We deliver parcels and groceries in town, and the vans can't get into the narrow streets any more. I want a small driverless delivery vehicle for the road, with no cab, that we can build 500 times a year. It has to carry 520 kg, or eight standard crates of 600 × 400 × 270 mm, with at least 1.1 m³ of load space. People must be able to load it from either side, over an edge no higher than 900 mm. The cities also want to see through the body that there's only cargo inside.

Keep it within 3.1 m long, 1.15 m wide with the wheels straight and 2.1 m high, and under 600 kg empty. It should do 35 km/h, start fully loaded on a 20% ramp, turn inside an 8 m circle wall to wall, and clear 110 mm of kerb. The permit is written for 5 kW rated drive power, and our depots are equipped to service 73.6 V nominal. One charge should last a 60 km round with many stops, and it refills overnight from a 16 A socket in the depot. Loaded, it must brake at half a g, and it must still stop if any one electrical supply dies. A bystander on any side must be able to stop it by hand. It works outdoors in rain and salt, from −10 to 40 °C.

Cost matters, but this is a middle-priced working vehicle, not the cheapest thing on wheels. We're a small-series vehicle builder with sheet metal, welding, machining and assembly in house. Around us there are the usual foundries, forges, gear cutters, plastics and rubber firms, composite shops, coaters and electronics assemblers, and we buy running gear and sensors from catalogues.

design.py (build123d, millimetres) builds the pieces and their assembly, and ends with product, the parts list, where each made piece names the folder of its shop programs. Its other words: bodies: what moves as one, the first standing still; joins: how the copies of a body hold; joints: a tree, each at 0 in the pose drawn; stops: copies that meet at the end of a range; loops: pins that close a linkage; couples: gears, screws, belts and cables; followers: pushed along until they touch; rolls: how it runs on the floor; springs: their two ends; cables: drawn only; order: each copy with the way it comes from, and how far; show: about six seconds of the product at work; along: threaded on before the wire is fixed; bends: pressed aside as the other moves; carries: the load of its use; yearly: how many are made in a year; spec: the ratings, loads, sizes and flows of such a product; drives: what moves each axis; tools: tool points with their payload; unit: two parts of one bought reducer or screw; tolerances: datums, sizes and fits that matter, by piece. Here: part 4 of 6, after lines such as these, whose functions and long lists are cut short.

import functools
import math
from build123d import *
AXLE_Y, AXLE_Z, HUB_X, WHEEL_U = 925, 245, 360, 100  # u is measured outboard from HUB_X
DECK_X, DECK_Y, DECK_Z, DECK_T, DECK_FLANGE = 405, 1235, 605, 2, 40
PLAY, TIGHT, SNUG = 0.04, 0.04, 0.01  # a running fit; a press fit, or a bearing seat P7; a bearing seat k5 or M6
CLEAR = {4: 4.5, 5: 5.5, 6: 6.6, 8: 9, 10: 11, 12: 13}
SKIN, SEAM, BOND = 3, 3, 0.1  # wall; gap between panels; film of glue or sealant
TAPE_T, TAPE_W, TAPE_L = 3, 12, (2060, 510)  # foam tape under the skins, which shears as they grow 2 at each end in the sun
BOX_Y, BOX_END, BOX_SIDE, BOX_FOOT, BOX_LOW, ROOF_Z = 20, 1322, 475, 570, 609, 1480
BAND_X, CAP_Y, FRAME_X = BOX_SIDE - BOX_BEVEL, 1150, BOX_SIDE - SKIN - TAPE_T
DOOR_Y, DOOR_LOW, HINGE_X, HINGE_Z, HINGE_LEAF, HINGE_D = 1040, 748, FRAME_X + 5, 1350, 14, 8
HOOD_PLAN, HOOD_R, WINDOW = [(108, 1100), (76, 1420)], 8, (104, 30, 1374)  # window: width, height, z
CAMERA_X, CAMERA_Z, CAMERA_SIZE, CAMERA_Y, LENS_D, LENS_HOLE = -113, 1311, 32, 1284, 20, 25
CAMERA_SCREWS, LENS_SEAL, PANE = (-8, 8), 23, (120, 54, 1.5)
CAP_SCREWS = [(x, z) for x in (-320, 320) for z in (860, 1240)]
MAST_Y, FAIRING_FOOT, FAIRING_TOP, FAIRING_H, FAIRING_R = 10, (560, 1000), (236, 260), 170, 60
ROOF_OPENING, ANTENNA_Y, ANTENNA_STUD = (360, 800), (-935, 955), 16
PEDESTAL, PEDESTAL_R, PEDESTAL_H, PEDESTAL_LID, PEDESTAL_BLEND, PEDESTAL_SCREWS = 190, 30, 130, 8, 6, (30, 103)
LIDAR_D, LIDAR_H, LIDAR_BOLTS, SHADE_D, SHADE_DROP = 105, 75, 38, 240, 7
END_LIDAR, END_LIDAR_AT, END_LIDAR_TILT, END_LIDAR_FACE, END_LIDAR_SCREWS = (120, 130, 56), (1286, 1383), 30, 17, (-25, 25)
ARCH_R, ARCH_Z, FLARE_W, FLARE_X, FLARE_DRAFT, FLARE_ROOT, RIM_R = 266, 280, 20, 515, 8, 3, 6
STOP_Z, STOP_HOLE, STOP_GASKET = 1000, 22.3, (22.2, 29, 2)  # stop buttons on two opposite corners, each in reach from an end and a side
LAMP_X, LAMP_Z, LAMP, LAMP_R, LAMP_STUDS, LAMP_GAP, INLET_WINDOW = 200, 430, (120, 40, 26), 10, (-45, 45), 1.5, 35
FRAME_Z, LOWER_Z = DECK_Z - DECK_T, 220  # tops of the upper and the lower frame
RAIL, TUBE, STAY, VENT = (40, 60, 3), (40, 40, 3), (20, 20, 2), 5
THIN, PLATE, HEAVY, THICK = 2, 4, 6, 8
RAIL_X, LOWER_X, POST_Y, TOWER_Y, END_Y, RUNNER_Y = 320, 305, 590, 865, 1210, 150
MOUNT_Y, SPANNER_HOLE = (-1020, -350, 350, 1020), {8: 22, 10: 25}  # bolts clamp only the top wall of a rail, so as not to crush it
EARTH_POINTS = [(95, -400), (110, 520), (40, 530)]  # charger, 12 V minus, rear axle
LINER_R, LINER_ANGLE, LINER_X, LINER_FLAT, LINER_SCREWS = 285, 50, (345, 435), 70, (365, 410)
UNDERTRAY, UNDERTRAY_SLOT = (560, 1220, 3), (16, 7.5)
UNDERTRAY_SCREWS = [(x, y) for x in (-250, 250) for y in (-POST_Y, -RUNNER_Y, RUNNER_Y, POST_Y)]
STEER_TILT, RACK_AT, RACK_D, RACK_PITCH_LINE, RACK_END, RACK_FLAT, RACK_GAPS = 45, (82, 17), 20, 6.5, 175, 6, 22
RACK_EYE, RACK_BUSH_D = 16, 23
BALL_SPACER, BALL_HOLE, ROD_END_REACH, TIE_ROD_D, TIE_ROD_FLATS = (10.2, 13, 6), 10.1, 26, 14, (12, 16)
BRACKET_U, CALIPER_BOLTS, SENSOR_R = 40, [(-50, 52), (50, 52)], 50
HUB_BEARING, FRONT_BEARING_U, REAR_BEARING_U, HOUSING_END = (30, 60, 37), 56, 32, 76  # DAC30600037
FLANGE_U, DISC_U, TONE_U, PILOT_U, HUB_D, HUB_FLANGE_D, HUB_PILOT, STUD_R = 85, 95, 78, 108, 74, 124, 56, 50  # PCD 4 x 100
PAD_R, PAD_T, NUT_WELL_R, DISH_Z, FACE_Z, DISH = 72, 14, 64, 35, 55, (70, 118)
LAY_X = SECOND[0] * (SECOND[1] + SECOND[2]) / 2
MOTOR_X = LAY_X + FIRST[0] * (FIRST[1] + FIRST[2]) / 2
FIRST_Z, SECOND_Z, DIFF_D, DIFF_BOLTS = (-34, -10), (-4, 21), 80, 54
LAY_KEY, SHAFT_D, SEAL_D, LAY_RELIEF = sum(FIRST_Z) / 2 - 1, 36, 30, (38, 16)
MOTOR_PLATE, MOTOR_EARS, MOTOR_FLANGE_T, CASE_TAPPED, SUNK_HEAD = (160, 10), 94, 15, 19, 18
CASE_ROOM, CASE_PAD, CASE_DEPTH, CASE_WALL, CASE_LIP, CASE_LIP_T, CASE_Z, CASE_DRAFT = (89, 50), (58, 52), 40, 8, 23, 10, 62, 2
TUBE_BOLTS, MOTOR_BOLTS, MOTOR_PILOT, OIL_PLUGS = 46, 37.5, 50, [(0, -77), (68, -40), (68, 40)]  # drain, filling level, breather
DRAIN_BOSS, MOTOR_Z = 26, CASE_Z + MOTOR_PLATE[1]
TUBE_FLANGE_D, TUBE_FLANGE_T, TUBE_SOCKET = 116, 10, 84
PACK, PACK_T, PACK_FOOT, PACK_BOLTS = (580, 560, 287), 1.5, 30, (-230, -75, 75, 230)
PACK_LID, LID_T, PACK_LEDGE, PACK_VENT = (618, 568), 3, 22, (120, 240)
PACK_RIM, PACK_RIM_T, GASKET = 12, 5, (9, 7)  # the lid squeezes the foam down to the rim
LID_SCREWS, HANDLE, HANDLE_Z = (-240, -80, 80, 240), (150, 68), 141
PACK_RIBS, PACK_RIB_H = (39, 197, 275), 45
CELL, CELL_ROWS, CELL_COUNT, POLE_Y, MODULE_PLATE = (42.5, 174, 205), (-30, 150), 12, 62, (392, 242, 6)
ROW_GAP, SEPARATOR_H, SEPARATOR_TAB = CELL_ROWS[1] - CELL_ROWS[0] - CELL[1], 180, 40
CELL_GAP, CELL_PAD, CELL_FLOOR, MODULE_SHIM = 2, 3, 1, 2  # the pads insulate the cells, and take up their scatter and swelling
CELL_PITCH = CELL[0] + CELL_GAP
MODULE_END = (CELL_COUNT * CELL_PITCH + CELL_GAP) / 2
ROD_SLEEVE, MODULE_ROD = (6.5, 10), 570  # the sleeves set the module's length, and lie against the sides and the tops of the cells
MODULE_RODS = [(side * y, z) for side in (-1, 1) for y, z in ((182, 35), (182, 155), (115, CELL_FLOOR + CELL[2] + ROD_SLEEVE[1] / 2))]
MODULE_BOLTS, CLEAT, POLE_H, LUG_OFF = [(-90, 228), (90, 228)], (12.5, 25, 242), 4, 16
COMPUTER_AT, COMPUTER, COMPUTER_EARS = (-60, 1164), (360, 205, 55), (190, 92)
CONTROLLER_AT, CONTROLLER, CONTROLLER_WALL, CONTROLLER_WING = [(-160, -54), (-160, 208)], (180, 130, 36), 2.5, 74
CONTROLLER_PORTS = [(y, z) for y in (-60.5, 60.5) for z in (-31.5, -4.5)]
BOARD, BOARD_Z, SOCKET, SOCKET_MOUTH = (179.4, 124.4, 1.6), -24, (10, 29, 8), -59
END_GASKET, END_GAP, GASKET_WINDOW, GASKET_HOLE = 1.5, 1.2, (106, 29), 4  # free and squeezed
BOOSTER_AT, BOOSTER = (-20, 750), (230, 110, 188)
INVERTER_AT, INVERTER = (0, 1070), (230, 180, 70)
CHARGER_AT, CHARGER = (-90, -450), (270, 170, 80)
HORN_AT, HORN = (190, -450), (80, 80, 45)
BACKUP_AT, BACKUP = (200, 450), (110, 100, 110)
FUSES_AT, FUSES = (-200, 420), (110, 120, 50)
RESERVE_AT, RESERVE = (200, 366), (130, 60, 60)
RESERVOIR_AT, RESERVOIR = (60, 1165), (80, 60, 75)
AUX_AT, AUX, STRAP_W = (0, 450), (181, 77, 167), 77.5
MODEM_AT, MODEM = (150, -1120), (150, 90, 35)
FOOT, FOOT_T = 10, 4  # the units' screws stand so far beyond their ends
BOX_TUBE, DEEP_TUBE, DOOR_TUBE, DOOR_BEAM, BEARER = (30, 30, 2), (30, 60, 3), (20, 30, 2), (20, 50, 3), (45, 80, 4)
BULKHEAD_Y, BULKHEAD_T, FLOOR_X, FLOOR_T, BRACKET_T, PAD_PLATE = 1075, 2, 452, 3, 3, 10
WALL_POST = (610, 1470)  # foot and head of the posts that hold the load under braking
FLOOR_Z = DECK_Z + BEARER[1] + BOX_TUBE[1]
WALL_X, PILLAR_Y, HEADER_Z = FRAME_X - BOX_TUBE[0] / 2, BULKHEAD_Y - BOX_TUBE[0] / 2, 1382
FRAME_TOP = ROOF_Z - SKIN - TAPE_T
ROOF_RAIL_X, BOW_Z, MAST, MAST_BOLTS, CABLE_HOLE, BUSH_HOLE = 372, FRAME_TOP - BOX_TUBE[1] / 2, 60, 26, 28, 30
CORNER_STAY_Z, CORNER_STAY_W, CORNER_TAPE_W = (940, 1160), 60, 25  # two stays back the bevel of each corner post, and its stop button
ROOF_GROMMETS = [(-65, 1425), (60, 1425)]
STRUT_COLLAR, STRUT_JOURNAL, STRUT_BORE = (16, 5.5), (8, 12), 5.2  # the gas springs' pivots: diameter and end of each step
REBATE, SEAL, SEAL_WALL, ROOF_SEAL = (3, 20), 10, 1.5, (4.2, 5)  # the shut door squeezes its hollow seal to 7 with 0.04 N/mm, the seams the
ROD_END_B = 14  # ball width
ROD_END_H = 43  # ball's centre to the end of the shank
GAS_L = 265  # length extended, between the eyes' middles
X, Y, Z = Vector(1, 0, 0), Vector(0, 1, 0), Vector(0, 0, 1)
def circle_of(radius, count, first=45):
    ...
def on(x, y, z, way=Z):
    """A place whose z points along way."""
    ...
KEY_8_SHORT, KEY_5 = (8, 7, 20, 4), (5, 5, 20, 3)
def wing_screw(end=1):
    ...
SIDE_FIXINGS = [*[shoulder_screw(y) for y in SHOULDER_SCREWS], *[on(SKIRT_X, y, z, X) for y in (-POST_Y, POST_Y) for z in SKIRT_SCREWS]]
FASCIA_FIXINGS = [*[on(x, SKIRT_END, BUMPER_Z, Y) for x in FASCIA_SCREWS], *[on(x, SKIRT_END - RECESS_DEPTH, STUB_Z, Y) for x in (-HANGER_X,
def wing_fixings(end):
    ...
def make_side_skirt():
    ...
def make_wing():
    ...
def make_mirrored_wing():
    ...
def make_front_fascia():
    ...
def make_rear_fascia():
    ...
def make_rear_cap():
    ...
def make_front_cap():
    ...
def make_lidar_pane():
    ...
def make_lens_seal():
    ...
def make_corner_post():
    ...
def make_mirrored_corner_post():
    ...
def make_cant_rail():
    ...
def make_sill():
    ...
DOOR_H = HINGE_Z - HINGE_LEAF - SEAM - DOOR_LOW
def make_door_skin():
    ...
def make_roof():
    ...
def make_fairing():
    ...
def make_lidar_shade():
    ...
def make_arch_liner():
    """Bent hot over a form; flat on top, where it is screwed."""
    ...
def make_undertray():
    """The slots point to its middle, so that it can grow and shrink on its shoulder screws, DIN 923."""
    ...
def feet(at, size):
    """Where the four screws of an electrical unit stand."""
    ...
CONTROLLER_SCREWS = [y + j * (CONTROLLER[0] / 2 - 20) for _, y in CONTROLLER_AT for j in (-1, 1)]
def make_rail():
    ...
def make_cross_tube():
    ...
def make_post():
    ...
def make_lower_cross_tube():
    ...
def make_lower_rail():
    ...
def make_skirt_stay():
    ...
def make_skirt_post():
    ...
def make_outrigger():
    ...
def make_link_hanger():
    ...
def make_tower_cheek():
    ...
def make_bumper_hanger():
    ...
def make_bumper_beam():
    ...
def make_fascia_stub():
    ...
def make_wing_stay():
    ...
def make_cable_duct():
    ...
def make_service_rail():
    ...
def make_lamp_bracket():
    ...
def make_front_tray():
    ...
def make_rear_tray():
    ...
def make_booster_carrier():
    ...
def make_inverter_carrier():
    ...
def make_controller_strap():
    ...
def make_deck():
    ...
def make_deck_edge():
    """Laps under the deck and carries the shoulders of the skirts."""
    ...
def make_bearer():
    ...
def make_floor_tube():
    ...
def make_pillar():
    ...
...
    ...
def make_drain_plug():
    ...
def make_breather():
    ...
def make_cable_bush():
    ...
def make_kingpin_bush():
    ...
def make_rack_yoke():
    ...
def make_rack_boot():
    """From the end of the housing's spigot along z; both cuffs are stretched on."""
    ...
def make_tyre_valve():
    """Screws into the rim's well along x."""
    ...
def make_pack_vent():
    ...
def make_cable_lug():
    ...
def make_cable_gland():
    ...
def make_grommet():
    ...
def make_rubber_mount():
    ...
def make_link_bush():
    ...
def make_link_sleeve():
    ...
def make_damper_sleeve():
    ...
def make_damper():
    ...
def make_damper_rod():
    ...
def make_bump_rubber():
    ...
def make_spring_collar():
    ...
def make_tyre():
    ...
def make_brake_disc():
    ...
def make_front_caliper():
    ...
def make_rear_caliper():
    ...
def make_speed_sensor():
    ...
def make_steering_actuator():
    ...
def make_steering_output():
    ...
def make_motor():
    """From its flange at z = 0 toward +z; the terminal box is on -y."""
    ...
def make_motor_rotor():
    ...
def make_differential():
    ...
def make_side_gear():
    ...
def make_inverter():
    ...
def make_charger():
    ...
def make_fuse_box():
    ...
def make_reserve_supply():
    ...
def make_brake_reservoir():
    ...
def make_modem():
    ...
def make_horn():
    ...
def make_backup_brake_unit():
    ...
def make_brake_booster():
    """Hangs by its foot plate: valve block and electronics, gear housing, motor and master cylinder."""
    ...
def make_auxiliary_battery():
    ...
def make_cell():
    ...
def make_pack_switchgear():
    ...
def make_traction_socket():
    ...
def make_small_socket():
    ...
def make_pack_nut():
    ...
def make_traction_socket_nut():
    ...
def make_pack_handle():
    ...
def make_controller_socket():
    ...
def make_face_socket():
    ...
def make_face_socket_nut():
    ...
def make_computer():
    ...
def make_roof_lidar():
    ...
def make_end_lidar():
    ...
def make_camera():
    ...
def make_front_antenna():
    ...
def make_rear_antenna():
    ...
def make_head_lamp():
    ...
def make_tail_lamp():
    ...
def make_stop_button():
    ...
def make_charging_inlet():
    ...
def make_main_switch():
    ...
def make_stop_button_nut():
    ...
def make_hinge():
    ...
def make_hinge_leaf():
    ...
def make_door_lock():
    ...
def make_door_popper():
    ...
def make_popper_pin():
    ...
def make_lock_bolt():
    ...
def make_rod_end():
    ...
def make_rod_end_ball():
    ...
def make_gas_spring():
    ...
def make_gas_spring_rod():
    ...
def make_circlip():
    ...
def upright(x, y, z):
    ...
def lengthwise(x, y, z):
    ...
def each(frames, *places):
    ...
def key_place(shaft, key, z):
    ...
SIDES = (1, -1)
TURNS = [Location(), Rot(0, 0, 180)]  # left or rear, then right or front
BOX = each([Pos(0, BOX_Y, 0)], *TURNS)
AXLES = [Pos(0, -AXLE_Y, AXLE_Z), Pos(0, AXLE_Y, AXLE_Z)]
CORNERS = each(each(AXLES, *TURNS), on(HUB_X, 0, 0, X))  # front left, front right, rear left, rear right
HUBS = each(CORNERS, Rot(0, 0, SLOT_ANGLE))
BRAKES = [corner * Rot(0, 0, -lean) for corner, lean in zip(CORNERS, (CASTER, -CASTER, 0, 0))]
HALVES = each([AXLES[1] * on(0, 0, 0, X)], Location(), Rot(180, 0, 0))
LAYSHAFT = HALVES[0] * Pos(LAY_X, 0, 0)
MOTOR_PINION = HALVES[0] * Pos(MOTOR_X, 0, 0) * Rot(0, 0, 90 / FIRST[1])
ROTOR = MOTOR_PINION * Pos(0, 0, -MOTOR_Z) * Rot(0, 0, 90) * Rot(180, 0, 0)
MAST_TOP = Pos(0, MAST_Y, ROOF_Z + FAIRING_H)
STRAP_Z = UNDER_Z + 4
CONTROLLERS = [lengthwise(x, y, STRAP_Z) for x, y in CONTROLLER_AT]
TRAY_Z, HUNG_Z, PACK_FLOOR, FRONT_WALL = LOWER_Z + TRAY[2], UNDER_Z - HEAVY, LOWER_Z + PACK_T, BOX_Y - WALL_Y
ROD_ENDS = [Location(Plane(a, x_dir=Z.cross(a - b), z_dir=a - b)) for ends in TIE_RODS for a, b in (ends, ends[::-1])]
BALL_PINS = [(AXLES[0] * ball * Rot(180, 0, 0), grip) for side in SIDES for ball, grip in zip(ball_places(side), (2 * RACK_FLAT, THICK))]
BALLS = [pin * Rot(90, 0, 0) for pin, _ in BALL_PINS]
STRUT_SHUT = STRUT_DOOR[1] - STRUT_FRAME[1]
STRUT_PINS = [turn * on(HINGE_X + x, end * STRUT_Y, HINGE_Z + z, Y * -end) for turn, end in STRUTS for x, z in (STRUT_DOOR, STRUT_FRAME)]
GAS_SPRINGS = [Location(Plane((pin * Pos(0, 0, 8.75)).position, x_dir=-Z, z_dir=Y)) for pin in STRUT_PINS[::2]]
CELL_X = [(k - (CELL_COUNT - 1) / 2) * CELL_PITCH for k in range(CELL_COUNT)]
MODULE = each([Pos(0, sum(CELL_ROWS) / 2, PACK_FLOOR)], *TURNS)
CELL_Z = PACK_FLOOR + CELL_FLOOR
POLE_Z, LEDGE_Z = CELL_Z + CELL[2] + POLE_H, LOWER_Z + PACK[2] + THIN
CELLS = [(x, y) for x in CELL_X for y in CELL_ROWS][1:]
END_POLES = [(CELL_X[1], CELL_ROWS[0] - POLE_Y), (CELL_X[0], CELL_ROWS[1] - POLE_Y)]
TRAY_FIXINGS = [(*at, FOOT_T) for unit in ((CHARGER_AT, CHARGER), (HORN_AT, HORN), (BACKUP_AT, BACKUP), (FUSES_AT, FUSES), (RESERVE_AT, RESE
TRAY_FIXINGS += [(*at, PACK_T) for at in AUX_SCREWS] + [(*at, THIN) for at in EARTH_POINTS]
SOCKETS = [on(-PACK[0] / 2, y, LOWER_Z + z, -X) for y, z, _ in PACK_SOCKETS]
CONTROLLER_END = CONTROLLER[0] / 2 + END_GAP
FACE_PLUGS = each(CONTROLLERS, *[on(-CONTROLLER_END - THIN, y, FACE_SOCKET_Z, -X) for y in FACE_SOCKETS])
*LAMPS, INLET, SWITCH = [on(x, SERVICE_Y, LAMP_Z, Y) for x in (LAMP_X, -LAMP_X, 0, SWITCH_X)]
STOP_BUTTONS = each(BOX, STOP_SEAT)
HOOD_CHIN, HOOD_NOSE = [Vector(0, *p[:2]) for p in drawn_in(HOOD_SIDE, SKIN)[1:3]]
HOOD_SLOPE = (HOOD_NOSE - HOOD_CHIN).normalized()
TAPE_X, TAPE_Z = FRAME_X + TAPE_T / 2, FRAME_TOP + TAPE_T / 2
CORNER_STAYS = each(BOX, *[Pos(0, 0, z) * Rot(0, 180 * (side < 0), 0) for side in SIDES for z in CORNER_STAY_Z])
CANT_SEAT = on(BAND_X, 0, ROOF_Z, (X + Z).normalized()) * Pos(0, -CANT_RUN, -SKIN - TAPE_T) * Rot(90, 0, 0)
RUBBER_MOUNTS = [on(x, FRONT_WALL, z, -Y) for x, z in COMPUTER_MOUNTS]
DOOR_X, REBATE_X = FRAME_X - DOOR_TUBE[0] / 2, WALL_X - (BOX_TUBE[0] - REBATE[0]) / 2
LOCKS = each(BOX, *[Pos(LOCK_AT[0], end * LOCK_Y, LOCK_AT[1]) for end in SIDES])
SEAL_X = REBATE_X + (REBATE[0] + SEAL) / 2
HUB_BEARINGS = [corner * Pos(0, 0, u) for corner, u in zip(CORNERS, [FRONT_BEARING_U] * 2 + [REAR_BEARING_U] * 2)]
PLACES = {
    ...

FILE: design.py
    "Jam nut": each(ROD_ENDS[::2], on(0, 0, -ROD_END_H, -Z)),
    "Outer rod end": ROD_ENDS[1::2],
    "Outer rod end ball": BALLS[1::2],
    "Outer jam nut": each(ROD_ENDS[1::2], on(0, 0, -ROD_END_H, -Z)),
    "Ball washer": [pin * Pos(0, 0, ROD_END_B / 2) for pin, _ in BALL_PINS],
    "Ball spacer": [pin * on(0, 0, -ROD_END_B / 2, -Z) for pin, _ in BALL_PINS],

    "Ball bolt": [pin * Pos(0, 0, BALL_RISE + grip) for pin, grip in BALL_PINS],
    "Ball nut": [pin * on(0, 0, -BALL_RISE, -Z) for pin, _ in BALL_PINS],
    # rear axle
    "Case cover": HALVES[:1],
    "Gear case": HALVES[1:],
    "Case dowel": [HALVES[0] * Pos(x, y, -8) for x, y in CASE_DOWELS],
    "Case screw": [HALVES[0] * Pos(x, y, CASE_LIP_T) for x, y in CASE_SCREWS],
    "Drain plug": [HALVES[0] * Pos(*at, CASE_Z) for at in OIL_PLUGS[:2]],
    "Breather": [HALVES[0] * Pos(*OIL_PLUGS[2], CASE_Z)],
    "Motor plate": [HALVES[1] * Pos(MOTOR_X, 0, CASE_Z)],
    "Plate screw": [HALVES[1] * Pos(MOTOR_X + x, y, MOTOR_Z) for x, y in circle_of(MOTOR_BOLTS, 4)],
    "Motor": [HALVES[1] * Pos(MOTOR_X, 0, MOTOR_Z)],
    "Motor rotor": [ROTOR],
    "Motor screw": [HALVES[1] * Pos(MOTOR_X + x, y, MOTOR_Z + MOTOR_FLANGE_T) for x, y in circle_of(MOTOR_EARS, 4)],
    "Motor pinion": [MOTOR_PINION],
    "Layshaft": [LAYSHAFT],
    "Lay gear": [LAYSHAFT * Rot(0, 0, 90)],
    "Lay key": [LAYSHAFT * key_place(25, KEY_8_SHORT, LAY_KEY)],
    "Lay bearing": each(HALVES, Pos(LAY_X, 0, CASE_DEPTH)),
    "Lay bearing inner": each(HALVES, Pos(LAY_X, 0, CASE_DEPTH)),
    "Differential": HALVES[:1],
    "Side gear": each(HUBS[2:], Pos(0, 0, -HUB_X)),
    "Final gear": HALVES[:1],
    "Final gear screw": [HALVES[0] * Pos(x, y, SECOND_Z[1] + 8) for x, y in circle_of(DIFF_BOLTS, 6, 30)],
    "Carrier bearing": each(HALVES, Pos(0, 0, CASE_DEPTH)),
    "Carrier bearing inner": each(HALVES, Pos(0, 0, CASE_DEPTH)),
    "Tube flange": HALVES,
    "Shaft seal": each(HALVES, Pos(0, 0, CASE_DEPTH + 16)),
    "Tube bolt": each(HALVES, *[Pos(x, y, CASE_Z + TUBE_FLANGE_T) for x, y in circle_of(TUBE_BOLTS, 4)]),
    "Rear axle tube": each(each(AXLES[1:], *TURNS), Pos(sum(REAR_TUBE) / 2, 0, 0)),
    "Bearing housing": CORNERS[2:],
    "Rear caliper bracket": each(CORNERS[2:], Pos(0, 0, BRACKET_U)),
    "Half shaft": HUBS[2:],
    "Rear hub": HUBS[2:],
    "Rear caliper": CORNERS[2:],
    # wheel ends
    "Hub bearing": HUB_BEARINGS,
    "Hub bearing inner": HUB_BEARINGS,
    "Circlip": [bearing * Pos(0, 0, z) for bearing, z in zip(HUB_BEARINGS, [-2] * 2 + [HUB_BEARING[2]] * 2)],
    "Hub washer": each(CORNERS[:2], Pos(0, 0, FRONT_BEARING_U + HUB_BEARING[2])) + each(CORNERS[2:], Pos(0, 0, WHEEL_U)),
    "Hub nut": each(CORNERS[:2], Pos(0, 0, FRONT_BEARING_U + HUB_BEARING[2] + WASHERS[16][2])) + each(CORNERS[2:], Pos(0, 0, WHEEL_U + WASHERS[16][2])),
    "Tone ring": each(HUBS, Pos(0, 0, TONE_U)),
    "Speed sensor": each(BRAKES, Pos(SENSOR_R, 0, BRACKET_U)),
    "Brake disc": HUBS,
    "Caliper bolt": each(BRAKES, *[on(x, y, BRACKET_U, -Z) for x, y in CALIPER_BOLTS]),
    "Wheel stud": each(HUBS, *[on(x, y, FLANGE_U, -Z) for x, y in circle_of(STUD_R, 4)]),
    "Wheel": each(HUBS, Pos(0, 0, WHEEL_U)),
    "Tyre": each(HUBS, Pos(0, 0, WHEEL_U)),
    "Tyre valve": each(HUBS, Pos(0, 0, WHEEL_U)),
    "Wheel nut": each(HUBS, *[Pos(x, y, WHEEL_U + PAD_T) for x, y in circle_of(STUD_R, 4)]),
    "Wheel star": each(HUBS, Pos(0, 0, WHEEL_U + DISH_Z)),
    # battery
    "Pack tub": [Pos(0, 0, LOWER_Z)],
    "Pack side": [Pos(PACK[0] / 2, 0, LOWER_Z)],
    "Pack socket side": [TURNS[1] * Pos(PACK[0] / 2, 0, LOWER_Z)],
    "Pack handle": each(TURNS, on(PACK[0] / 2, 0, LOWER_Z + HANDLE_Z, X)),
    "Pack rib": each(TURNS, *[on(PACK[0] / 2, side * y, PACK_FLOOR, -Y) for side in SIDES for y in PACK_RIBS]),
    "Pack ledge": [Pos(0, 0, LEDGE_Z - THIN)],
    "Pack rim": [Pos(0, 0, LEDGE_Z)],
    "Pack gasket": [Pos(0, 0, LEDGE_Z)],
    "Pack lid": [Pos(0, 0, LEDGE_Z + PACK_RIM_T)],
    "Lid screw": [Pos(x, y, LEDGE_Z + PACK_RIM_T + LID_T) for x, y in LID_HOLES],
    "Pack vent": [on(PACK_VENT[0], -PACK[1] / 2, LOWER_Z + PACK_VENT[1], -Y)],
    "Vent nut": [on(PACK_VENT[0], PACK_T - PACK[1] / 2, LOWER_Z + PACK_VENT[1], Y)],
    "Pack bolt": each(TURNS, *[on(LOWER_X, y, LOWER_Z - TUBE[2], -Z) for y in PACK_BOLTS]),
    "Pack nut": each(TURNS, *[Pos(LOWER_X, y, PACK_FLOOR) for y in PACK_BOLTS]),
    "Module cleat": each(MODULE, *[Pos(MODULE_END + MODULE_PLATE[2] + MODULE_SHIM + CLEAT[0] / 2, y, 0) for y, _ in MODULE_BOLTS]),
    "Module bolt": each(MODULE, *[on(MODULE_END, y, z, -X) for y, z in MODULE_BOLTS]),
    "Module shim": each(MODULE, *[on(MODULE_END + MODULE_PLATE[2], y, z, X) for y, z in MODULE_BOLTS]),
    "Cell floor": MODULE[:1],
    "Cell spacer": [Pos(CELL_X[0], CELL_ROWS[0], CELL_Z)],
    "Cell": [Pos(x, y, CELL_Z) for x, y in CELLS],
    "Cell pad": [on((k - CELL_COUNT / 2) * CELL_PITCH - CELL_PAD / 2, y, CELL_Z + CELL[2] / 2, X) for k in range(CELL_COUNT + 1) for y in CELL_ROWS],
    "Row separator": [MODULE[0] * on(0, ROW_GAP / 2, CELL_FLOOR, -Y)],
    "Module plate": each(MODULE, on(MODULE_END, 0, 0, X)),
    "Module rod": [MODULE[0] * on(MODULE_ROD / 2, y, z, X) for y, z in MODULE_RODS],
    "Rod sleeve": [MODULE[0] * on(-MODULE_END, y, z, X) for y, z in MODULE_RODS],
    "Module nut": each(MODULE, *[on(MODULE_END + MODULE_PLATE[2], y, z, X) for y, z in MODULE_RODS]),
    "Busbar": [Pos(x + CELL_PITCH / 2, y + way * (-1) ** k * POLE_Y, POLE_Z) for y, way in zip(CELL_ROWS, (-1, 1)) for k, x in enumerate(CELL_X[:-1])][1:],
    "Bridge busbar": [lengthwise(CELL_X[-1], sum(CELL_ROWS) / 2, POLE_Z)],
    "Pole lug": [Pos(x, y, POLE_Z) for x, y in END_POLES],
    "Pole bolt": [Pos(x, y + side * POLE_Y, POLE_Z + THIN) for x, y in CELLS for side in SIDES],
    "Pack switchgear": [Pos(0, -200, PACK_FLOOR)],
    "Traction socket": SOCKETS[:1],
    "Traction socket nut": each(SOCKETS[:1], on(0, 0, -PACK_T, -Z)),
    "Small socket": SOCKETS[1:],
    "Small socket nut": each(SOCKETS[1:], on(0, 0, -PACK_T, -Z)),
    # electrics of the chassis
    "Controller case": CONTROLLERS,
    "Controller board": each(CONTROLLERS, Pos(0, 0, BOARD_Z)),
    "Controller socket": each(CONTROLLERS, Pos(SOCKET_MOUTH + SOCKET[0] / 2, 0, BOARD_Z + BOARD[2])),
    "Controller gasket": each(CONTROLLERS, *[on(x, 0, 0, X) for x in (CONTROLLER[0] / 2, -CONTROLLER[0] / 2 - END_GASKET)]),
    "Controller end": each(CONTROLLERS, on(CONTROLLER_END, 0, 0, X)),
    "Controller face": each(CONTROLLERS, on(-CONTROLLER_END - THIN, 0, 0, X)),
    "Face socket": FACE_PLUGS,
    "Face socket nut": each(FACE_PLUGS, on(0, 0, -THIN, -Z)),
    "Controller end screw": each(CONTROLLERS, *[on(end * (CONTROLLER_END + THIN), y, z, X * end) for end in SIDES for y, z in CONTROLLER_PORTS]),
    "Controller screw": [on(CONTROLLER_AT[0][0] + side * CONTROLLER_WING, y, STRAP_Z - CONTROLLER_WALL, -Z) for side in SIDES for y in CONTROLLER_SCREWS],
    "Brake booster": [on(*BOOSTER_AT, HUNG_Z, -Z)],
    "Inverter": [on(*INVERTER_AT, HUNG_Z, -Z)],
    "Carrier screw": [on(x, y, HUNG_Z - FOOT_T, -Z) for x, y in feet(BOOSTER_AT, BOOSTER) + feet(INVERTER_AT, INVERTER)],
    "Charger": [Pos(*CHARGER_AT, TRAY_Z)],
    "Horn": [Pos(*HORN_AT, TRAY_Z)],
    "Backup brake unit": [Pos(*BACKUP_AT, TRAY_Z)],
    "Fuse box": [Pos(*FUSES_AT, TRAY_Z)],
    "Reserve supply": [Pos(*RESERVE_AT, TRAY_Z)],
    "Battery cradle": [Pos(*AUX_AT, TRAY_Z)],
    "Auxiliary battery": [Pos(*AUX_AT, TRAY_Z + PACK_T)],
    "Battery strap": [Pos(*AUX_AT, TRAY_Z)],
    "Earth lug": [Pos(x, y, TRAY_Z) for x, y in EARTH_POINTS],
    "Tray screw": [Pos(x, y, TRAY_Z + grip) for x, y, grip in TRAY_FIXINGS],
    "Head lamp": each(TURNS[1:], *LAMPS),
    "Tail lamp": LAMPS,
    "Lamp nut": each(each(TURNS, *LAMPS), *[on(x, 0, -THIN, -Z) for x in LAMP_STUDS]),
    "Stop gasket": STOP_BUTTONS,
    "Stop button": each(STOP_BUTTONS, Pos(0, 0, 0.85 * STOP_GASKET[2])),
    "Stop button nut": each(STOP_BUTTONS, on(0, 0, -SKIN, -Z)),
    "Charging inlet": [INLET],
    "Inlet nut": [INLET * on(0, 0, -THIN, -Z)],
    "Main switch": [SWITCH],
    "Switch nut": [SWITCH * on(0, 0, -THIN, -Z)],
    # skins of the chassis
    "Side skirt": TURNS,
    "Wing": TURNS,
    "Mirrored wing": TURNS,
    "Rear fascia": TURNS[:1],
    "Front fascia": TURNS[1:],
    "Skirt screw": each(TURNS, *SIDE_FIXINGS, *wing_fixings(1), *wing_fixings(-1), *FASCIA_FIXINGS),
    "Wing screw": each(TURNS, *[wing_screw(end) for end in SIDES]),
    "Arch liner": each(TURNS, *[Pos(LINER_X[0], end * AXLE_Y, ARCH_Z + LINER_R) for end in SIDES]),
    "Liner screw": each(TURNS, *[on(x, end * AXLE_Y, ARCH_Z + LINER_R, -Z) for end in SIDES for x in LINER_SCREWS]),
    "Undertray": [on(0, 0, LOWER_Z - TUBE[1], -Z)],
    "Undertray screw": [on(x, y, LOWER_Z - TUBE[1] - UNDERTRAY[2], -Z) for x, y in UNDERTRAY_SCREWS],
    # frame of the box
    "Bearer": each(TURNS, lengthwise(RAIL_X, 0, DECK_Z + BEARER[1] / 2)),
    "Body bolt": each(TURNS, *[on(RAIL_X, y, FRAME_Z - RAIL[2], -Z) for y in MOUNT_Y]),
    "Body nut": each(TURNS, *[Pos(RAIL_X, y, DECK_Z + BEARER[2]) for y in MOUNT_Y]),
    "Floor tube": [BOX[0] * Pos(0, k * PILLAR_Y / 3, FLOOR_Z - BOX_TUBE[1] / 2) for k in range(-3, 4)],
    "Floor": [BOX[0] * Pos(0, 0, FLOOR_Z)],
    "Pillar": each(BOX, *[upright(WALL_X, end * PILLAR_Y, (FLOOR_Z + HEADER_Z) / 2) * Rot(90, 0, 0) for end in SIDES]),
    "Side tube": each(BOX, *[lengthwise(WALL_X, 0, z) for z in (FLOOR_Z + BOX_TUBE[1] / 2, HEADER_Z - BOX_TUBE[1] / 2)]),
    "Front bulkhead": [on(0, BOX_Y - BULKHEAD_Y, 0, -Y)],
    "Rear bulkhead": [on(0, BOX_Y + WALL_Y, 0, -Y)],
    "Roof rail": each(BOX, lengthwise(ROOF_RAIL_X, 0, FRAME_TOP - DEEP_TUBE[1] / 2)),
    "Bulkhead post": each(BOX, *[upright(side * (RAIL_X - (BEARER[0] + DEEP_TUBE[0]) / 2), WALL_Y + DEEP_TUBE[1] / 2, sum(WALL_POST) / 2) * Rot(90, 0, 0) for side in SIDES]),
    "Roof bow": each(BOX, Pos(0, -PILLAR_Y, BOW_Z)) + [Pos(0, MAST_Y + end * MAST, BOW_Z) for end in SIDES],
    "Mast post": [upright(side * MAST, MAST_Y + end * MAST, FRAME_TOP + MAST_POST / 2) for side in SIDES for end in SIDES],
    "Mast plate": [MAST_TOP * Pos(0, 0, -SKIN - PAD_PLATE)],
    "Cap stay": each(BOX, *[Pos(x, 0, z) * Rot(0, 180 * (x < 0), 0) for x, z in CAP_SCREWS]),
    "Corner stay": CORNER_STAYS,
    "Cant ledge": each(BOX, CANT_SEAT * Pos(0, -REBATE[0] / 2, 0)),
    "Lidar bracket": BOX,
    "Lidar gusset": each(BOX, on(20, 0, 0, X)),
    "Camera bracket": [BOX[1] * Pos(-CAMERA_X, 0, 0)],
    "Wall grommet": [on(x, BOX_Y - BULKHEAD_Y, z, -Y) for x, z in (*ROOF_GROMMETS, LOCK_GROMMET)] + [on(ROOF_GROMMETS[0][0], BOX_Y + BULKHEAD_Y, ROOF_GROMMETS[0][1], Y)],
    # doors
    "Hinge": each(BOX, Pos(HINGE_X, 0, HINGE_Z)),
    "Hinge leaf": each(BOX, Pos(HINGE_X, 0, HINGE_Z)),
    "Door rail": each(BOX, lengthwise(DOOR_X, 0, DOOR_FRAME[1] - DOOR_TUBE[1] / 2)),
    "Door beam": each(BOX, lengthwise(DOOR_X, 0, DOOR_FRAME[0] + DOOR_BEAM[1] / 2)),
    "Door stile": each(BOX, *[upright(DOOR_X, k * (DOOR_Y - DOOR_TUBE[1] / 2), sum(DOOR_STILE) / 2) * Rot(90, 0, 0) for k in SIDES]),
    "Door skin": each(BOX, lengthwise(BOX_SIDE - SKIN / 2, 0, DOOR_LOW + DOOR_H / 2)),
    "Strut tab": each(STRUT_PINS[::2], Rot(180, 0, 0)),
    "Strut arm": each(STRUT_PINS[1::2], Rot(180, 0, 0)),
    "Strut spacer": STRUT_PINS,
    "Strut screw": each(STRUT_PINS, Pos(0, 0, STRUT_JOURNAL[1])),
    "Gas spring": GAS_SPRINGS,
    "Gas spring rod": each(GAS_SPRINGS, Pos(STRUT_SHUT - GAS_L, 0, 0)),
    "Striker": each(LOCKS, on(0, -HEAVY / 2, 0, Y)),
    "Door lock": LOCKS,
    "Lock bolt": LOCKS,
    "Door popper": LOCKS[::2],
    "Popper pin": LOCKS[::2],
    "Lock screw": each(BOX, *[Pos(x, y, FLOOR_Z + FLOOR_T + FOOT_T) for x, y in FLOOR_SCREWS]),
    "Long rebate": each(BOX, *[lengthwise(REBATE_X, 0, z + way * REBATE[1] / 2) for z, way in zip(DOORWAY_Z, SIDES)]),
    "Upright rebate": each(BOX, *[upright(REBATE_X, end * (DOORWAY_Y - REBATE[1] / 2), sum(DOORWAY_Z) / 2) * Rot(90, 0, 0) for end in SIDES]),
    "Sill seal": each(BOX, *[lengthwise(SEAL_X, 0, z + way * SEAL_IN) for z, way in zip(DOORWAY_Z, SIDES)]),
    "Pillar seal": each(BOX, *[upright(SEAL_X, end * (DOORWAY_Y - SEAL_IN), sum(DOORWAY_Z) / 2) * Rot(90, 0, 0) for end in SIDES]),
    # skins of the box
    "Roof": [BOX[0] * Pos(0, 0, ROOF_Z - SKIN)],
    "Long tape": each(BOX, *[lengthwise(TAPE_X, 0, z) for z in (FLOOR_Z + 15, DOOR_FRAME[0] + 10, DOOR_STILE[1] + 8, HEADER_Z - 7)], CANT_SEAT * Pos(0, TAPE_T / 2, 0), lengthwise(ROOF_RAIL_X, 0, TAPE_Z) * Rot(90, 0, 0)),
    "Short tape": each(each(BOX, *[upright(TAPE_X, end * y, sum(DOOR_STILE) / 2) for y in (DOOR_Y - DOOR_TUBE[1] / 2, PILLAR_Y) for end in SIDES], Pos(0, -PILLAR_Y, TAPE_Z)), Rot(90, 0, 0)),
    "Corner tape": each(CORNER_STAYS, CORNER_SEAT * Pos(0, 0, TAPE_T / 2) * Rot(90, 0, 0)),
    "Roof side seal": each(BOX, lengthwise(BAND_X - 2 + ROOF_SEAL[0] / 2, 0, ROOF_Z - ROOF_SEAL[1] / 2)),
    "Roof end seal": each(BOX, Pos(0, CAP_Y - SEAM + ROOF_SEAL[0] / 2, ROOF_Z - ROOF_SEAL[1] / 2)),
    "Cant rail": BOX,
    "Sill": BOX,
    "Corner post": BOX,
    "Mirrored corner post": BOX,
    "Rear cap": BOX[:1],
    "Front cap": BOX[1:],
    "Lidar pane": each(BOX, on(*(HOOD_CHIN + HOOD_SLOPE * ((WINDOW[2] - HOOD_CHIN.Z) / HOOD_SLOPE.Z)), X.cross(HOOD_SLOPE))),
    "Cap screw": each(BOX, *[on(x, BOX_END, z, Y) for x, z in CAP_SCREWS]),
    "Fairing": [Pos(0, MAST_Y, ROOF_Z)],
    # mast, sensors and computer
    "Pedestal bracket": [MAST_TOP],
    "Pedestal nut": [MAST_TOP * on(side * (PEDESTAL / 2 - 2 * BRACKET_T), 0, z, X * -side) for side in SIDES for z in PEDESTAL_SCREWS],
    "Mast screw": [MAST_TOP * Pos(i * MAST_BOLTS, j * MAST_BOLTS, BRACKET_T) for i in SIDES for j in SIDES],
    "Cable bush": [MAST_TOP * Pos(0, 0, BRACKET_T)],
    "Pedestal": [MAST_TOP],
    "Pedestal lid": [MAST_TOP * Pos(0, 0, PEDESTAL_H - PEDESTAL_LID)],
    "Pedestal screw": [MAST_TOP * on(side * PEDESTAL / 2, 0, z, X * side) for side in SIDES for z in PEDESTAL_SCREWS],
    "Roof lidar": [MAST_TOP * Pos(0, 0, PEDESTAL_H)],
    "Roof lidar screw": [MAST_TOP * on(x, y, PEDESTAL_H - PEDESTAL_LID, -Z) for x, y in circle_of(LIDAR_BOLTS, 3, 90)],
    "Lidar shade": [MAST_TOP * Pos(0, 0, PEDESTAL_H + LIDAR_H)],
    "Shade washer": [MAST_TOP * Pos(0, 0, PEDESTAL_H + LIDAR_H + SKIN)],
    "Shade screw": [MAST_TOP * Pos(0, 0, PEDESTAL_H + LIDAR_H + SKIN + WASHERS[6][2])],
    "End lidar": each(BOX, END_LIDAR_SEAT),
    "Sensor screw": each(BOX, *[END_LIDAR_SEAT * on(0, y, -PLATE, -Z) for y in END_LIDAR_SCREWS]) + [BOX[1] * on(-CAMERA_X, CAMERA_Y + y, CAMERA_Z - CAMERA_SIZE / 2 - BRACKET_T, -Z) for y in CAMERA_SCREWS],
    "Camera": [BOX[1] * Pos(-CAMERA_X, CAMERA_Y, CAMERA_Z)],
    "Lens seal": [BOX[1] * on(-CAMERA_X, CAMERA_Y + CAMERA_SIZE / 2, CAMERA_Z, Y)],
    "Front antenna": [Pos(0, ANTENNA_Y[0], ROOF_Z)],
    "Rear antenna": [Pos(0, ANTENNA_Y[1], ROOF_Z)],
    "Antenna nut": [on(0, y, ROOF_Z - SKIN, -Z) for y in ANTENNA_Y],
    "Rubber mount": RUBBER_MOUNTS,
    "Mount nut": each(RUBBER_MOUNTS, on(0, 0, -BULKHEAD_T, -Z)),
    "Computer": [on(COMPUTER_AT[0], FRONT_WALL - 20, COMPUTER_AT[1], -Y)],
    "Computer nut": each(RUBBER_MOUNTS, Pos(0, 0, 20 + FOOT_T)),
    "Modem": [Pos(*MODEM_AT, DECK_Z)],
    "Modem screw": [Pos(x, y, DECK_Z + FOOT_T) for x, y in feet(MODEM_AT, MODEM)],
    "Brake reservoir": [Pos(*RESERVOIR_AT, DECK_Z)],
    "Reservoir screw": [Pos(x, y, DECK_Z + FOOT_T) for x, y in feet(RESERVOIR_AT, RESERVOIR)],
}


def placed(name, make, *sizes):
    piece = make(*sizes)
    return [place * piece for place in PLACES[name]]


if __name__ == "__main__":
    assembly = Compound(children=[
        *placed("Rail", make_rail),  # Rail
        *placed("Cross tube", make_cross_tube),  # Cross tube
        *placed("Controller strap", make_controller_strap),  # Controller strap
        *placed("Post", make_post),  # Post
        *placed("Lower cross tube", make_lower_cross_tube),  # Lower cross tube
        *placed("Lower rail", make_lower_rail),  # Lower rail
        *placed("Skirt stay", make_skirt_stay),  # Skirt stay
        *placed("Skirt post", make_skirt_post),  # Skirt post
        *placed("Outrigger", make_outrigger),  # Outrigger
        *placed("Link hanger", make_link_hanger),  # Link hanger
        *placed("Tower cheek", make_tower_cheek),  # Tower cheek
        *placed("Bumper hanger", make_bumper_hanger),  # Bumper hanger
        *placed("Bumper beam", make_bumper_beam),  # Bumper beam
        *placed("Fascia stub", make_fascia_stub),  # Fascia stub
        *placed("Wing stay", make_wing_stay),  # Wing stay
        *placed("Service rail", make_service_rail),  # Service rail
        *placed("Lamp bracket", make_lamp_bracket),  # Lamp bracket
        *placed("Cable duct", make_cable_duct),  # Cable duct
        *placed("Front tray", make_front_tray),  # Front tray
        *placed("Rear tray", make_rear_tray),  # Rear tray
        *placed("Tray nut", make_clinch_nut),  # Tray nut
        *placed("Booster carrier", make_booster_carrier),  # Booster carrier
        *placed("Inverter carrier", make_inverter_carrier),  # Inverter carrier
        *placed("Deck", make_deck),  # Deck
        *placed("Deck edge", make_deck_edge),  # Deck edge
        *placed("Cable gland", make_cable_gland),  # Cable gland
        *placed("Gland nut", nut, 12, 6),  # Gland nut
        *placed("Lower link", make_lower_link),  # Lower link
        *placed("Front upper link", make_front_upper_link),  # Front upper link
        *placed("Rear upper link", make_rear_upper_link),  # Rear upper link
        *placed("Link eye", make_link_eye),  # Link eye
        *placed("Link bush", make_link_bush),  # Link bush
        *placed("Link sleeve", make_link_sleeve),  # Link sleeve
        *placed("Link bolt", hex_bolt, 12, 70),  # Link bolt
        *placed("Link nut", lock_nut, 12),  # Link nut
        *placed("Link ferrule", make_link_ferrule),  # Link ferrule
        *placed("Anti roll bar", make_anti_roll_bar),  # Anti roll bar
        *placed("Bar bolt", hex_bolt, 10, 70),  # Bar bolt
        *placed("Bar nut", lock_nut, 10),  # Bar nut
        *placed("Upper cheek", make_upper_cheek),  # Upper cheek
        *placed("Lower cheek", make_lower_cheek),  # Lower cheek
        *placed("Damper cheek", make_damper_cheek),  # Damper cheek
        *placed("Damper", make_damper),  # Damper
        *placed("Damper rod", make_damper_rod),  # Damper rod
        *placed("Bump rubber", make_bump_rubber),  # Bump rubber
        *placed("Damper sleeve", make_damper_sleeve),  # Damper sleeve
        *placed("Road spring", make_road_spring),  # Road spring
        *placed("Spring collar", make_spring_collar),  # Spring collar
        *placed("Damper bolt", hex_bolt, 10, 50),  # Damper bolt
        *placed("Damper nut", lock_nut, 10),  # Damper nut
        *placed("Front axle tube", make_front_axle_tube),  # Front axle tube
        *placed("Kingpin boss", make_kingpin_boss),  # Kingpin boss
        *placed("Lock stop", make_lock_stop),  # Lock stop
        *placed("Kingpin bush", make_kingpin_bush),  # Kingpin bush
        *placed("Kingpin", make_kingpin),  # Kingpin
        *placed("Kingpin washer", ring, *WASHERS[12]),  # Kingpin washer
        *placed("Kingpin nut", lock_nut, 12),  # Kingpin nut
        *placed("Left yoke", make_left_yoke),  # Left yoke
        *placed("Right yoke", make_right_yoke),  # Right yoke
        *placed("Spindle", make_spindle),  # Spindle
        *placed("Front caliper bracket", make_front_caliper_bracket),  # Front caliper bracket
        *placed("Front hub", make_front_hub),  # Front hub
        *placed("Front caliper", make_front_caliper),  # Front caliper
        *placed("Rack saddle", make_rack_saddle),  # Rack saddle
        *placed("Rack plate", make_rack_plate),  # Rack plate
        *placed("Rack housing", make_rack_housing),  # Rack housing
        *placed("Housing screw", cap_screw, 8, 55),  # Housing screw
        *placed("Rack bush", ring, RACK_D, RACK_BUSH_D + TIGHT, 20),  # Rack bush
        *placed("Rack", make_rack),  # Rack
        *placed("Rack stop", ring, RACK_D - PLAY, 40, 15),  # Rack stop
        *placed("Rack boot", make_rack_boot),  # Rack boot
        *placed("Rack yoke", make_rack_yoke),  # Rack yoke
        *placed("Steering pinion", make_steering_pinion),  # Steering pinion

        *placed("Pinion foot bearing", outer_ring, "6001"),  # Pinion foot bearing
        *placed("Pinion foot bearing inner", inner_ring, "6001"),  # Pinion foot bearing inner
        *placed("Pinion bearing", outer_ring, "6004"),  # Pinion bearing
        *placed("Pinion bearing inner", inner_ring, "6004"),  # Pinion bearing inner
        *placed("Pinion tube", make_pinion_tube),  # Pinion tube
        *placed("Pinion tube bolt", hex_bolt, 6, 20),  # Pinion tube bolt
        *placed("Pinion key", parallel_key, KEY_5),  # Pinion key
        *placed("Steering actuator", make_steering_actuator),  # Steering actuator
        *placed("Steering output", make_steering_output),  # Steering output
        *placed("Actuator bolt", hex_bolt, 8, 20),  # Actuator bolt
        *placed("Tie rod", make_tie_rod),  # Tie rod
        *placed("Rod end", make_rod_end),  # Rod end
        *placed("Rod end ball", make_rod_end_ball),  # Rod end ball
        *placed("Jam nut", nut, 10, 5),  # Jam nut
        *placed("Outer rod end", make_rod_end),  # Outer rod end
        *placed("Outer rod end ball", make_rod_end_ball),  # Outer rod end ball
        *placed("Outer jam nut", nut, 10, 5),  # Outer jam nut
        *placed("Ball washer", ring, *BALL_SPACER),  # Ball washer
        *placed("Ball spacer", ring, *BALL_SPACER),  # Ball spacer
        *placed("Ball bolt", hex_bolt, 10, 55),  # Ball bolt
        *placed("Ball nut", lock_nut, 10),  # Ball nut
        *placed("Case cover", make_case_cover),  # Case cover
        *placed("Gear case", make_gear_case),  # Gear case
        *placed("Case dowel", make_case_dowel),  # Case dowel
        *placed("Case screw", cap_screw, 6, 20),  # Case screw
        *placed("Drain plug", make_drain_plug),  # Drain plug
        *placed("Breather", make_breather),  # Breather
        *placed("Motor plate", make_motor_plate),  # Motor plate
        *placed("Plate screw", make_plate_screw),  # Plate screw
        *placed("Motor", make_motor),  # Motor
        *placed("Motor rotor", make_motor_rotor),  # Motor rotor
        *placed("Motor screw", cap_screw, 8, 25),  # Motor screw
        *placed("Motor pinion", make_motor_pinion),  # Motor pinion
        *placed("Layshaft", make_layshaft),  # Layshaft
        *placed("Lay gear", make_lay_gear),  # Lay gear
        *placed("Lay key", parallel_key, KEY_8_SHORT),  # Lay key
        *placed("Lay bearing", outer_ring, "6204"),  # Lay bearing
        *placed("Lay bearing inner", inner_ring, "6204"),  # Lay bearing inner
        *placed("Differential", make_differential),  # Differential
        *placed("Side gear", make_side_gear),  # Side gear
        *placed("Final gear", make_final_gear),  # Final gear
        *placed("Final gear screw", cap_screw, 8, 25),  # Final gear screw
        *placed("Carrier bearing", outer_ring, "6008"),  # Carrier bearing
        *placed("Carrier bearing inner", inner_ring, "6008"),  # Carrier bearing inner
        *placed("Tube flange", make_tube_flange),  # Tube flange
        *placed("Shaft seal", ring, SEAL_D, 47.3, 7),  # Shaft seal
        *placed("Tube bolt", hex_bolt, 8, 25),  # Tube bolt
        *placed("Rear axle tube", make_rear_axle_tube),  # Rear axle tube
        *placed("Bearing housing", make_bearing_housing),  # Bearing housing
        *placed("Rear caliper bracket", make_rear_caliper_bracket),  # Rear caliper bracket
        *placed("Half shaft", make_half_shaft),  # Half shaft
        *placed("Rear hub", make_rear_hub),  # Rear hub
        *placed("Rear caliper", make_rear_caliper),  # Rear caliper
        *placed("Hub bearing", outer_ring, "hub"),  # Hub bearing
        *placed("Hub bearing inner", inner_ring, "hub"),  # Hub bearing inner
        *placed("Circlip", make_circlip),  # Circlip
        *placed("Hub washer", ring, *WASHERS[16]),  # Hub washer
        *placed("Hub nut", lock_nut, 16),  # Hub nut
        *placed("Tone ring", make_tone_ring),  # Tone ring
        *placed("Speed sensor", make_speed_sensor),  # Speed sensor
        *placed("Brake disc", make_brake_disc),  # Brake disc
        *placed("Caliper bolt", hex_bolt, 10, 20),  # Caliper bolt
        *placed("Wheel stud", make_wheel_stud),  # Wheel stud
        *placed("Wheel", make_wheel),  # Wheel
        *placed("Tyre", make_tyre),  # Tyre
        *placed("Tyre valve", make_tyre_valve),  # Tyre valve
        *placed("Wheel nut", flanged, 12),  # Wheel nut
        *placed("Wheel star", make_wheel_star),  # Wheel star
        *placed("Pack tub", make_pack_tub),  # Pack tub
        *placed("Pack side", make_pack_side),  # Pack side
        *placed("Pack socket side", make_pack_socket_side),  # Pack socket side
        *placed("Pack handle", make_pack_handle),  # Pack handle
        *placed("Pack rib", make_pack_rib),  # Pack rib
        *placed("Pack ledge", make_pack_ledge),  # Pack ledge
        *placed("Pack rim", make_pack_rim),  # Pack rim
        *placed("Pack gasket", make_pack_gasket),  # Pack gasket
        *placed("Pack lid", make_pack_lid),  # Pack lid
        *placed("Lid screw", cap_screw, 5, 8),  # Lid screw
        *placed("Pack vent", make_pack_vent),  # Pack vent
        *placed("Vent nut", nut, 12, 6),  # Vent nut
        *placed("Pack bolt", flanged, 8, 16),  # Pack bolt
        *placed("Pack nut", make_pack_nut),  # Pack nut
        *placed("Module cleat", make_module_cleat),  # Module cleat
        *placed("Module bolt", hex_bolt, 8, 20),  # Module bolt
        *placed("Module shim", ring, CLEAR[8], 24, MODULE_SHIM),  # Module shim
        *placed("Cell floor", make_cell_floor),  # Cell floor
        *placed("Cell spacer", make_cell_spacer),  # Cell spacer
        *placed("Cell", make_cell),  # Cell
        *placed("Cell pad", make_cell_pad),  # Cell pad
        *placed("Row separator", make_row_separator),  # Row separator
        *placed("Module plate", make_module_plate),  # Module plate
        *placed("Module rod", make_module_rod),  # Module rod
        *placed("Rod sleeve", ring, *ROD_SLEEVE, 2 * MODULE_END),  # Rod sleeve
        *placed("Module nut", lock_nut, 6),  # Module nut
        *placed("Busbar", make_busbar),  # Busbar
        *placed("Bridge busbar", make_bridge_busbar),  # Bridge busbar
        *placed("Pole lug", make_cable_lug),  # Pole lug
        *placed("Pole bolt", flanged, 6, 10),  # Pole bolt
        *placed("Pack switchgear", make_pack_switchgear),  # Pack switchgear
        *placed("Traction socket", make_traction_socket),  # Traction socket
        *placed("Traction socket nut", make_traction_socket_nut),  # Traction socket nut
        *placed("Small socket", make_small_socket),  # Small socket
        *placed("Small socket nut", nut, 16, 8),  # Small socket nut
        *placed("Controller case", make_controller_case),  # Controller case
        *placed("Controller board", make_controller_board),  # Controller board
        *placed("Controller socket", make_controller_socket),  # Controller socket
        *placed("Controller gasket", make_controller_gasket),  # Controller gasket
        *placed("Controller end", make_controller_end),  # Controller end
        *placed("Controller face", make_controller_face),  # Controller face
        *placed("Face socket", make_face_socket),  # Face socket
        *placed("Face socket nut", make_face_socket_nut),  # Face socket nut
        *placed("Controller end screw", tapping_screw, 13),  # Controller end screw
        *placed("Controller screw", tapping_screw, 13),  # Controller screw
        *placed("Brake booster", make_brake_booster),  # Brake booster
        *placed("Inverter", make_inverter),  # Inverter
        *placed("Carrier screw", cap_screw, 6, 10),  # Carrier screw
        *placed("Charger", make_charger),  # Charger
        *placed("Horn", make_horn),  # Horn
        *placed("Backup brake unit", make_backup_brake_unit),  # Backup brake unit
        *placed("Fuse box", make_fuse_box),  # Fuse box
        *placed("Reserve supply", make_reserve_supply),  # Reserve supply
        *placed("Battery cradle", make_battery_cradle),  # Battery cradle
        *placed("Auxiliary battery", make_auxiliary_battery),  # Auxiliary battery
        *placed("Battery strap", make_battery_strap),  # Battery strap
        *placed("Earth lug", make_cable_lug),  # Earth lug
        *placed("Tray screw", cap_screw, 6, 12),  # Tray screw
        *placed("Head lamp", make_head_lamp),  # Head lamp
        *placed("Tail lamp", make_tail_lamp),  # Tail lamp
        *placed("Lamp nut", lock_nut, 6),  # Lamp nut
        *placed("Stop gasket", ring, *STOP_GASKET),  # Stop gasket
        *placed("Stop button", make_stop_button),  # Stop button
        *placed("Stop button nut", make_stop_button_nut),  # Stop button nut
        *placed("Charging inlet", make_charging_inlet),  # Charging inlet
        *placed("Inlet nut", make_stop_button_nut),  # Inlet nut
        *placed("Main switch", make_main_switch),  # Main switch
        *placed("Switch nut", make_stop_button_nut),  # Switch nut
        *placed("Side skirt", make_side_skirt),  # Side skirt
        *placed("Wing", make_wing),  # Wing
        *placed("Mirrored wing", make_mirrored_wing),  # Mirrored wing
        *placed("Rear fascia", make_rear_fascia),  # Rear fascia
        *placed("Front fascia", make_front_fascia),  # Front fascia
        *placed("Skirt screw", tapping_screw, 13),  # Skirt screw
        *placed("Wing screw", button_screw, 5, 8),  # Wing screw
        *placed("Arch liner", make_arch_liner),  # Arch liner
        *placed("Liner screw", tapping_screw, 13),  # Liner screw
        *placed("Undertray", make_undertray),  # Undertray
        *placed("Undertray screw", make_undertray_screw),  # Undertray screw
        *placed("Bearer", make_bearer),  # Bearer
        *placed("Body bolt", hex_bolt, 10, 20),  # Body bolt
        *placed("Body nut", make_body_nut),  # Body nut
        *placed("Floor tube", make_floor_tube),  # Floor tube
        *placed("Floor", make_floor),  # Floor
        *placed("Pillar", make_pillar),  # Pillar
        *placed("Side tube", make_side_tube),  # Side tube
        *placed("Front bulkhead", make_front_bulkhead),  # Front bulkhead
        *placed("Rear bulkhead", make_rear_bulkhead),  # Rear bulkhead
        *placed("Roof rail", make_roof_rail),  # Roof rail
        *placed("Bulkhead post", make_bulkhead_post),  # Bulkhead post
        *placed("Roof bow", make_roof_bow),  # Roof bow
        *placed("Mast post", make_mast_post),  # Mast post
        *placed("Mast plate", make_mast_plate),  # Mast plate
        *placed("Cap stay", make_cap_stay),  # Cap stay
        *placed("Corner stay", make_corner_stay),  # Corner stay
        *placed("Cant ledge", make_cant_ledge),  # Cant ledge
        *placed("Lidar bracket", make_lidar_bracket),  # Lidar bracket
        *placed("Lidar gusset", make_lidar_gusset),  # Lidar gusset
        *placed("Camera bracket", make_camera_bracket),  # Camera bracket
        *placed("Wall grommet", make_grommet),  # Wall grommet
        *placed("Hinge", make_hinge),  # Hinge
        *placed("Hinge leaf", make_hinge_leaf),  # Hinge leaf
        *placed("Door rail", make_door_rail),  # Door rail
        *placed("Door beam", make_door_beam),  # Door beam
        *placed("Door stile", make_door_stile),  # Door stile
        *placed("Door skin", make_door_skin),  # Door skin
        *placed("Strut tab", make_strut_tab),  # Strut tab
        *placed("Strut arm", make_strut_arm),  # Strut arm
        *placed("Strut spacer", make_strut_spacer),  # Strut spacer
        *placed("Strut screw", button_screw, 5, 20),  # Strut screw
        *placed("Gas spring", make_gas_spring),  # Gas spring
        *placed("Gas spring rod", make_gas_spring_rod),  # Gas spring rod
        *placed("Striker", make_striker),  # Striker
        *placed("Door lock", make_door_lock),  # Door lock
        *placed("Lock bolt", make_lock_bolt),  # Lock bolt
        *placed("Door popper", make_door_popper),  # Door popper
        *placed("Popper pin", make_popper_pin),  # Popper pin
        *placed("Lock screw", tapping_screw, 13),  # Lock screw
        *placed("Long rebate", make_long_rebate),  # Long rebate
        *placed("Upright rebate", make_upright_rebate),  # Upright rebate
        *placed("Sill seal", make_sill_seal),  # Sill seal
        *placed("Pillar seal", make_pillar_seal),  # Pillar seal
        *placed("Roof", make_roof),  # Roof
        *placed("Long tape", strip, TAPE_L[0], TAPE_T, TAPE_W),  # Long tape
        *placed("Short tape", strip, TAPE_L[1], TAPE_T, TAPE_W),  # Short tape
        *placed("Corner tape", strip, CORNER_STAY_W, TAPE_T, CORNER_TAPE_W),  # Corner tape
        *placed("Roof side seal", make_roof_side_seal),  # Roof side seal
        *placed("Roof end seal", make_roof_end_seal),  # Roof end seal
        *placed("Cant rail", make_cant_rail),  # Cant rail
        *placed("Sill", make_sill),  # Sill
        *placed("Corner post", make_corner_post),  # Corner post
        *placed("Mirrored corner post", make_mirrored_corner_post),  # Mirrored corner post
        *placed("Rear cap", make_rear_cap),  # Rear cap
        *placed("Front cap", make_front_cap),  # Front cap
        *placed("Lidar pane", make_lidar_pane),  # Lidar pane
        *placed("Cap screw", tapping_screw, 13),  # Cap screw
        *placed("Fairing", make_fairing),  # Fairing
        *placed("Pedestal bracket", make_pedestal_bracket),  # Pedestal bracket
        *placed("Pedestal nut", make_clinch_nut),  # Pedestal nut
        *placed("Mast screw", cap_screw, 8, 16),  # Mast screw
        *placed("Cable bush", make_cable_bush),  # Cable bush
        *placed("Pedestal", make_pedestal),  # Pedestal
        *placed("Pedestal lid", make_pedestal_lid),  # Pedestal lid
        *placed("Pedestal screw", button_screw, 6, 12),  # Pedestal screw
        *placed("Roof lidar", make_roof_lidar),  # Roof lidar
        *placed("Roof lidar screw", cap_screw, 5, 16),  # Roof lidar screw
        *placed("Lidar shade", make_lidar_shade),  # Lidar shade
        *placed("Shade washer", ring, *WASHERS[6]),  # Shade washer
        *placed("Shade screw", button_screw, 6, 12),  # Shade screw
        *placed("End lidar", make_end_lidar),  # End lidar
        *placed("Sensor screw", cap_screw, 5, 12),  # Sensor screw
        *placed("Camera", make_camera),  # Camera
        *placed("Lens seal", make_lens_seal),  # Lens seal
        *placed("Front antenna", make_front_antenna),  # Front antenna
        *placed("Rear antenna", make_rear_antenna),  # Rear antenna
        *placed("Antenna nut", nut, 16, 8),  # Antenna nut
        *placed("Rubber mount", make_rubber_mount),  # Rubber mount
        *placed("Mount nut", lock_nut, 6),  # Mount nut
        *placed("Computer", make_computer),  # Computer
        *placed("Computer nut", lock_nut, 6),  # Computer nut
        *placed("Modem", make_modem),  # Modem
        *placed("Modem screw", tapping_screw, 13),  # Modem screw
        *placed("Brake reservoir", make_brake_reservoir),  # Brake reservoir
        *placed("Reservoir screw", tapping_screw, 13),  # Reservoir screw
    ])


# ---------------------------------------------------------------- the product
def copies(name, *numbers):
    """The copies of a piece that have these numbers, or all."""
    return [f"{name}-{k}" for k in numbers or range(1, len(PLACES[name]) + 1)]


def every(*names):
    return [copy for name in names for copy in copies(name)]


def share(part, parts, *names):
    """Of each piece, the copies that belong to one of several like groups."""
    return [copy for name in names for copy in copies(name)[part * len(PLACES[name]) // parts : (part + 1) * len(PLACES[name]) // parts]]


def place_of(copy):
    name, number = copy.rsplit("-", 1)
    return PLACES[name][int(number) - 1]


def xyz(vector):
    return [round(v, 4) + 0.0 for v in Vector(vector)]


def made(material, finish, *names, **more):
    return {name: {"folder": name.lower().replace(" ", "_"), "material": material, "finish": finish, **more} for name in names}


def bought(title, material, finish, grams, **more):
    return {"bought": title, "material": material, "finish": finish, "grams": grams, **more}


PITCH = {5: 0.8, 6: 1, 8: 1.25, 10: 1.5, 12: 1.75, 16: 2}


def thread(d, start, end, male=False, pitch=None):
    return {"male": male, "d": d, "pitch": pitch or PITCH[d], "from": xyz(start), "to": xyz(end)}


def tapped(d, points, start, end, pitch=None):
    return [thread(d, (*p, start), (*p, end), pitch=pitch) for p in points]


def left_hand(threads):
    return [{**one, "left": True} for one in threads]


def stud(d, start, end, pitch=None):
    return [thread(d, (0, 0, start), (0, 0, end), True, pitch)]


TINT, GREY, PALE, SILVER, BLUE = "translucent #a3c0e4 plastic", "#7f8c9c paint", "#b4c6dc paint", "#b9bbbd paint", "#2f4ff0 paint"
STEEL, HIGH_STEEL, SHEET_ALUMINIUM, TUBE_ALUMINIUM = "mild steel S235", "structural steel S355", "aluminium 5052-H32", "aluminium 6063-T6"
MIDDLE, LOCK = [(0, 0)], "slam latch with sprung bolt and motor actuator 12 V 1 A, 150 N, stroke 15, with door sensor"
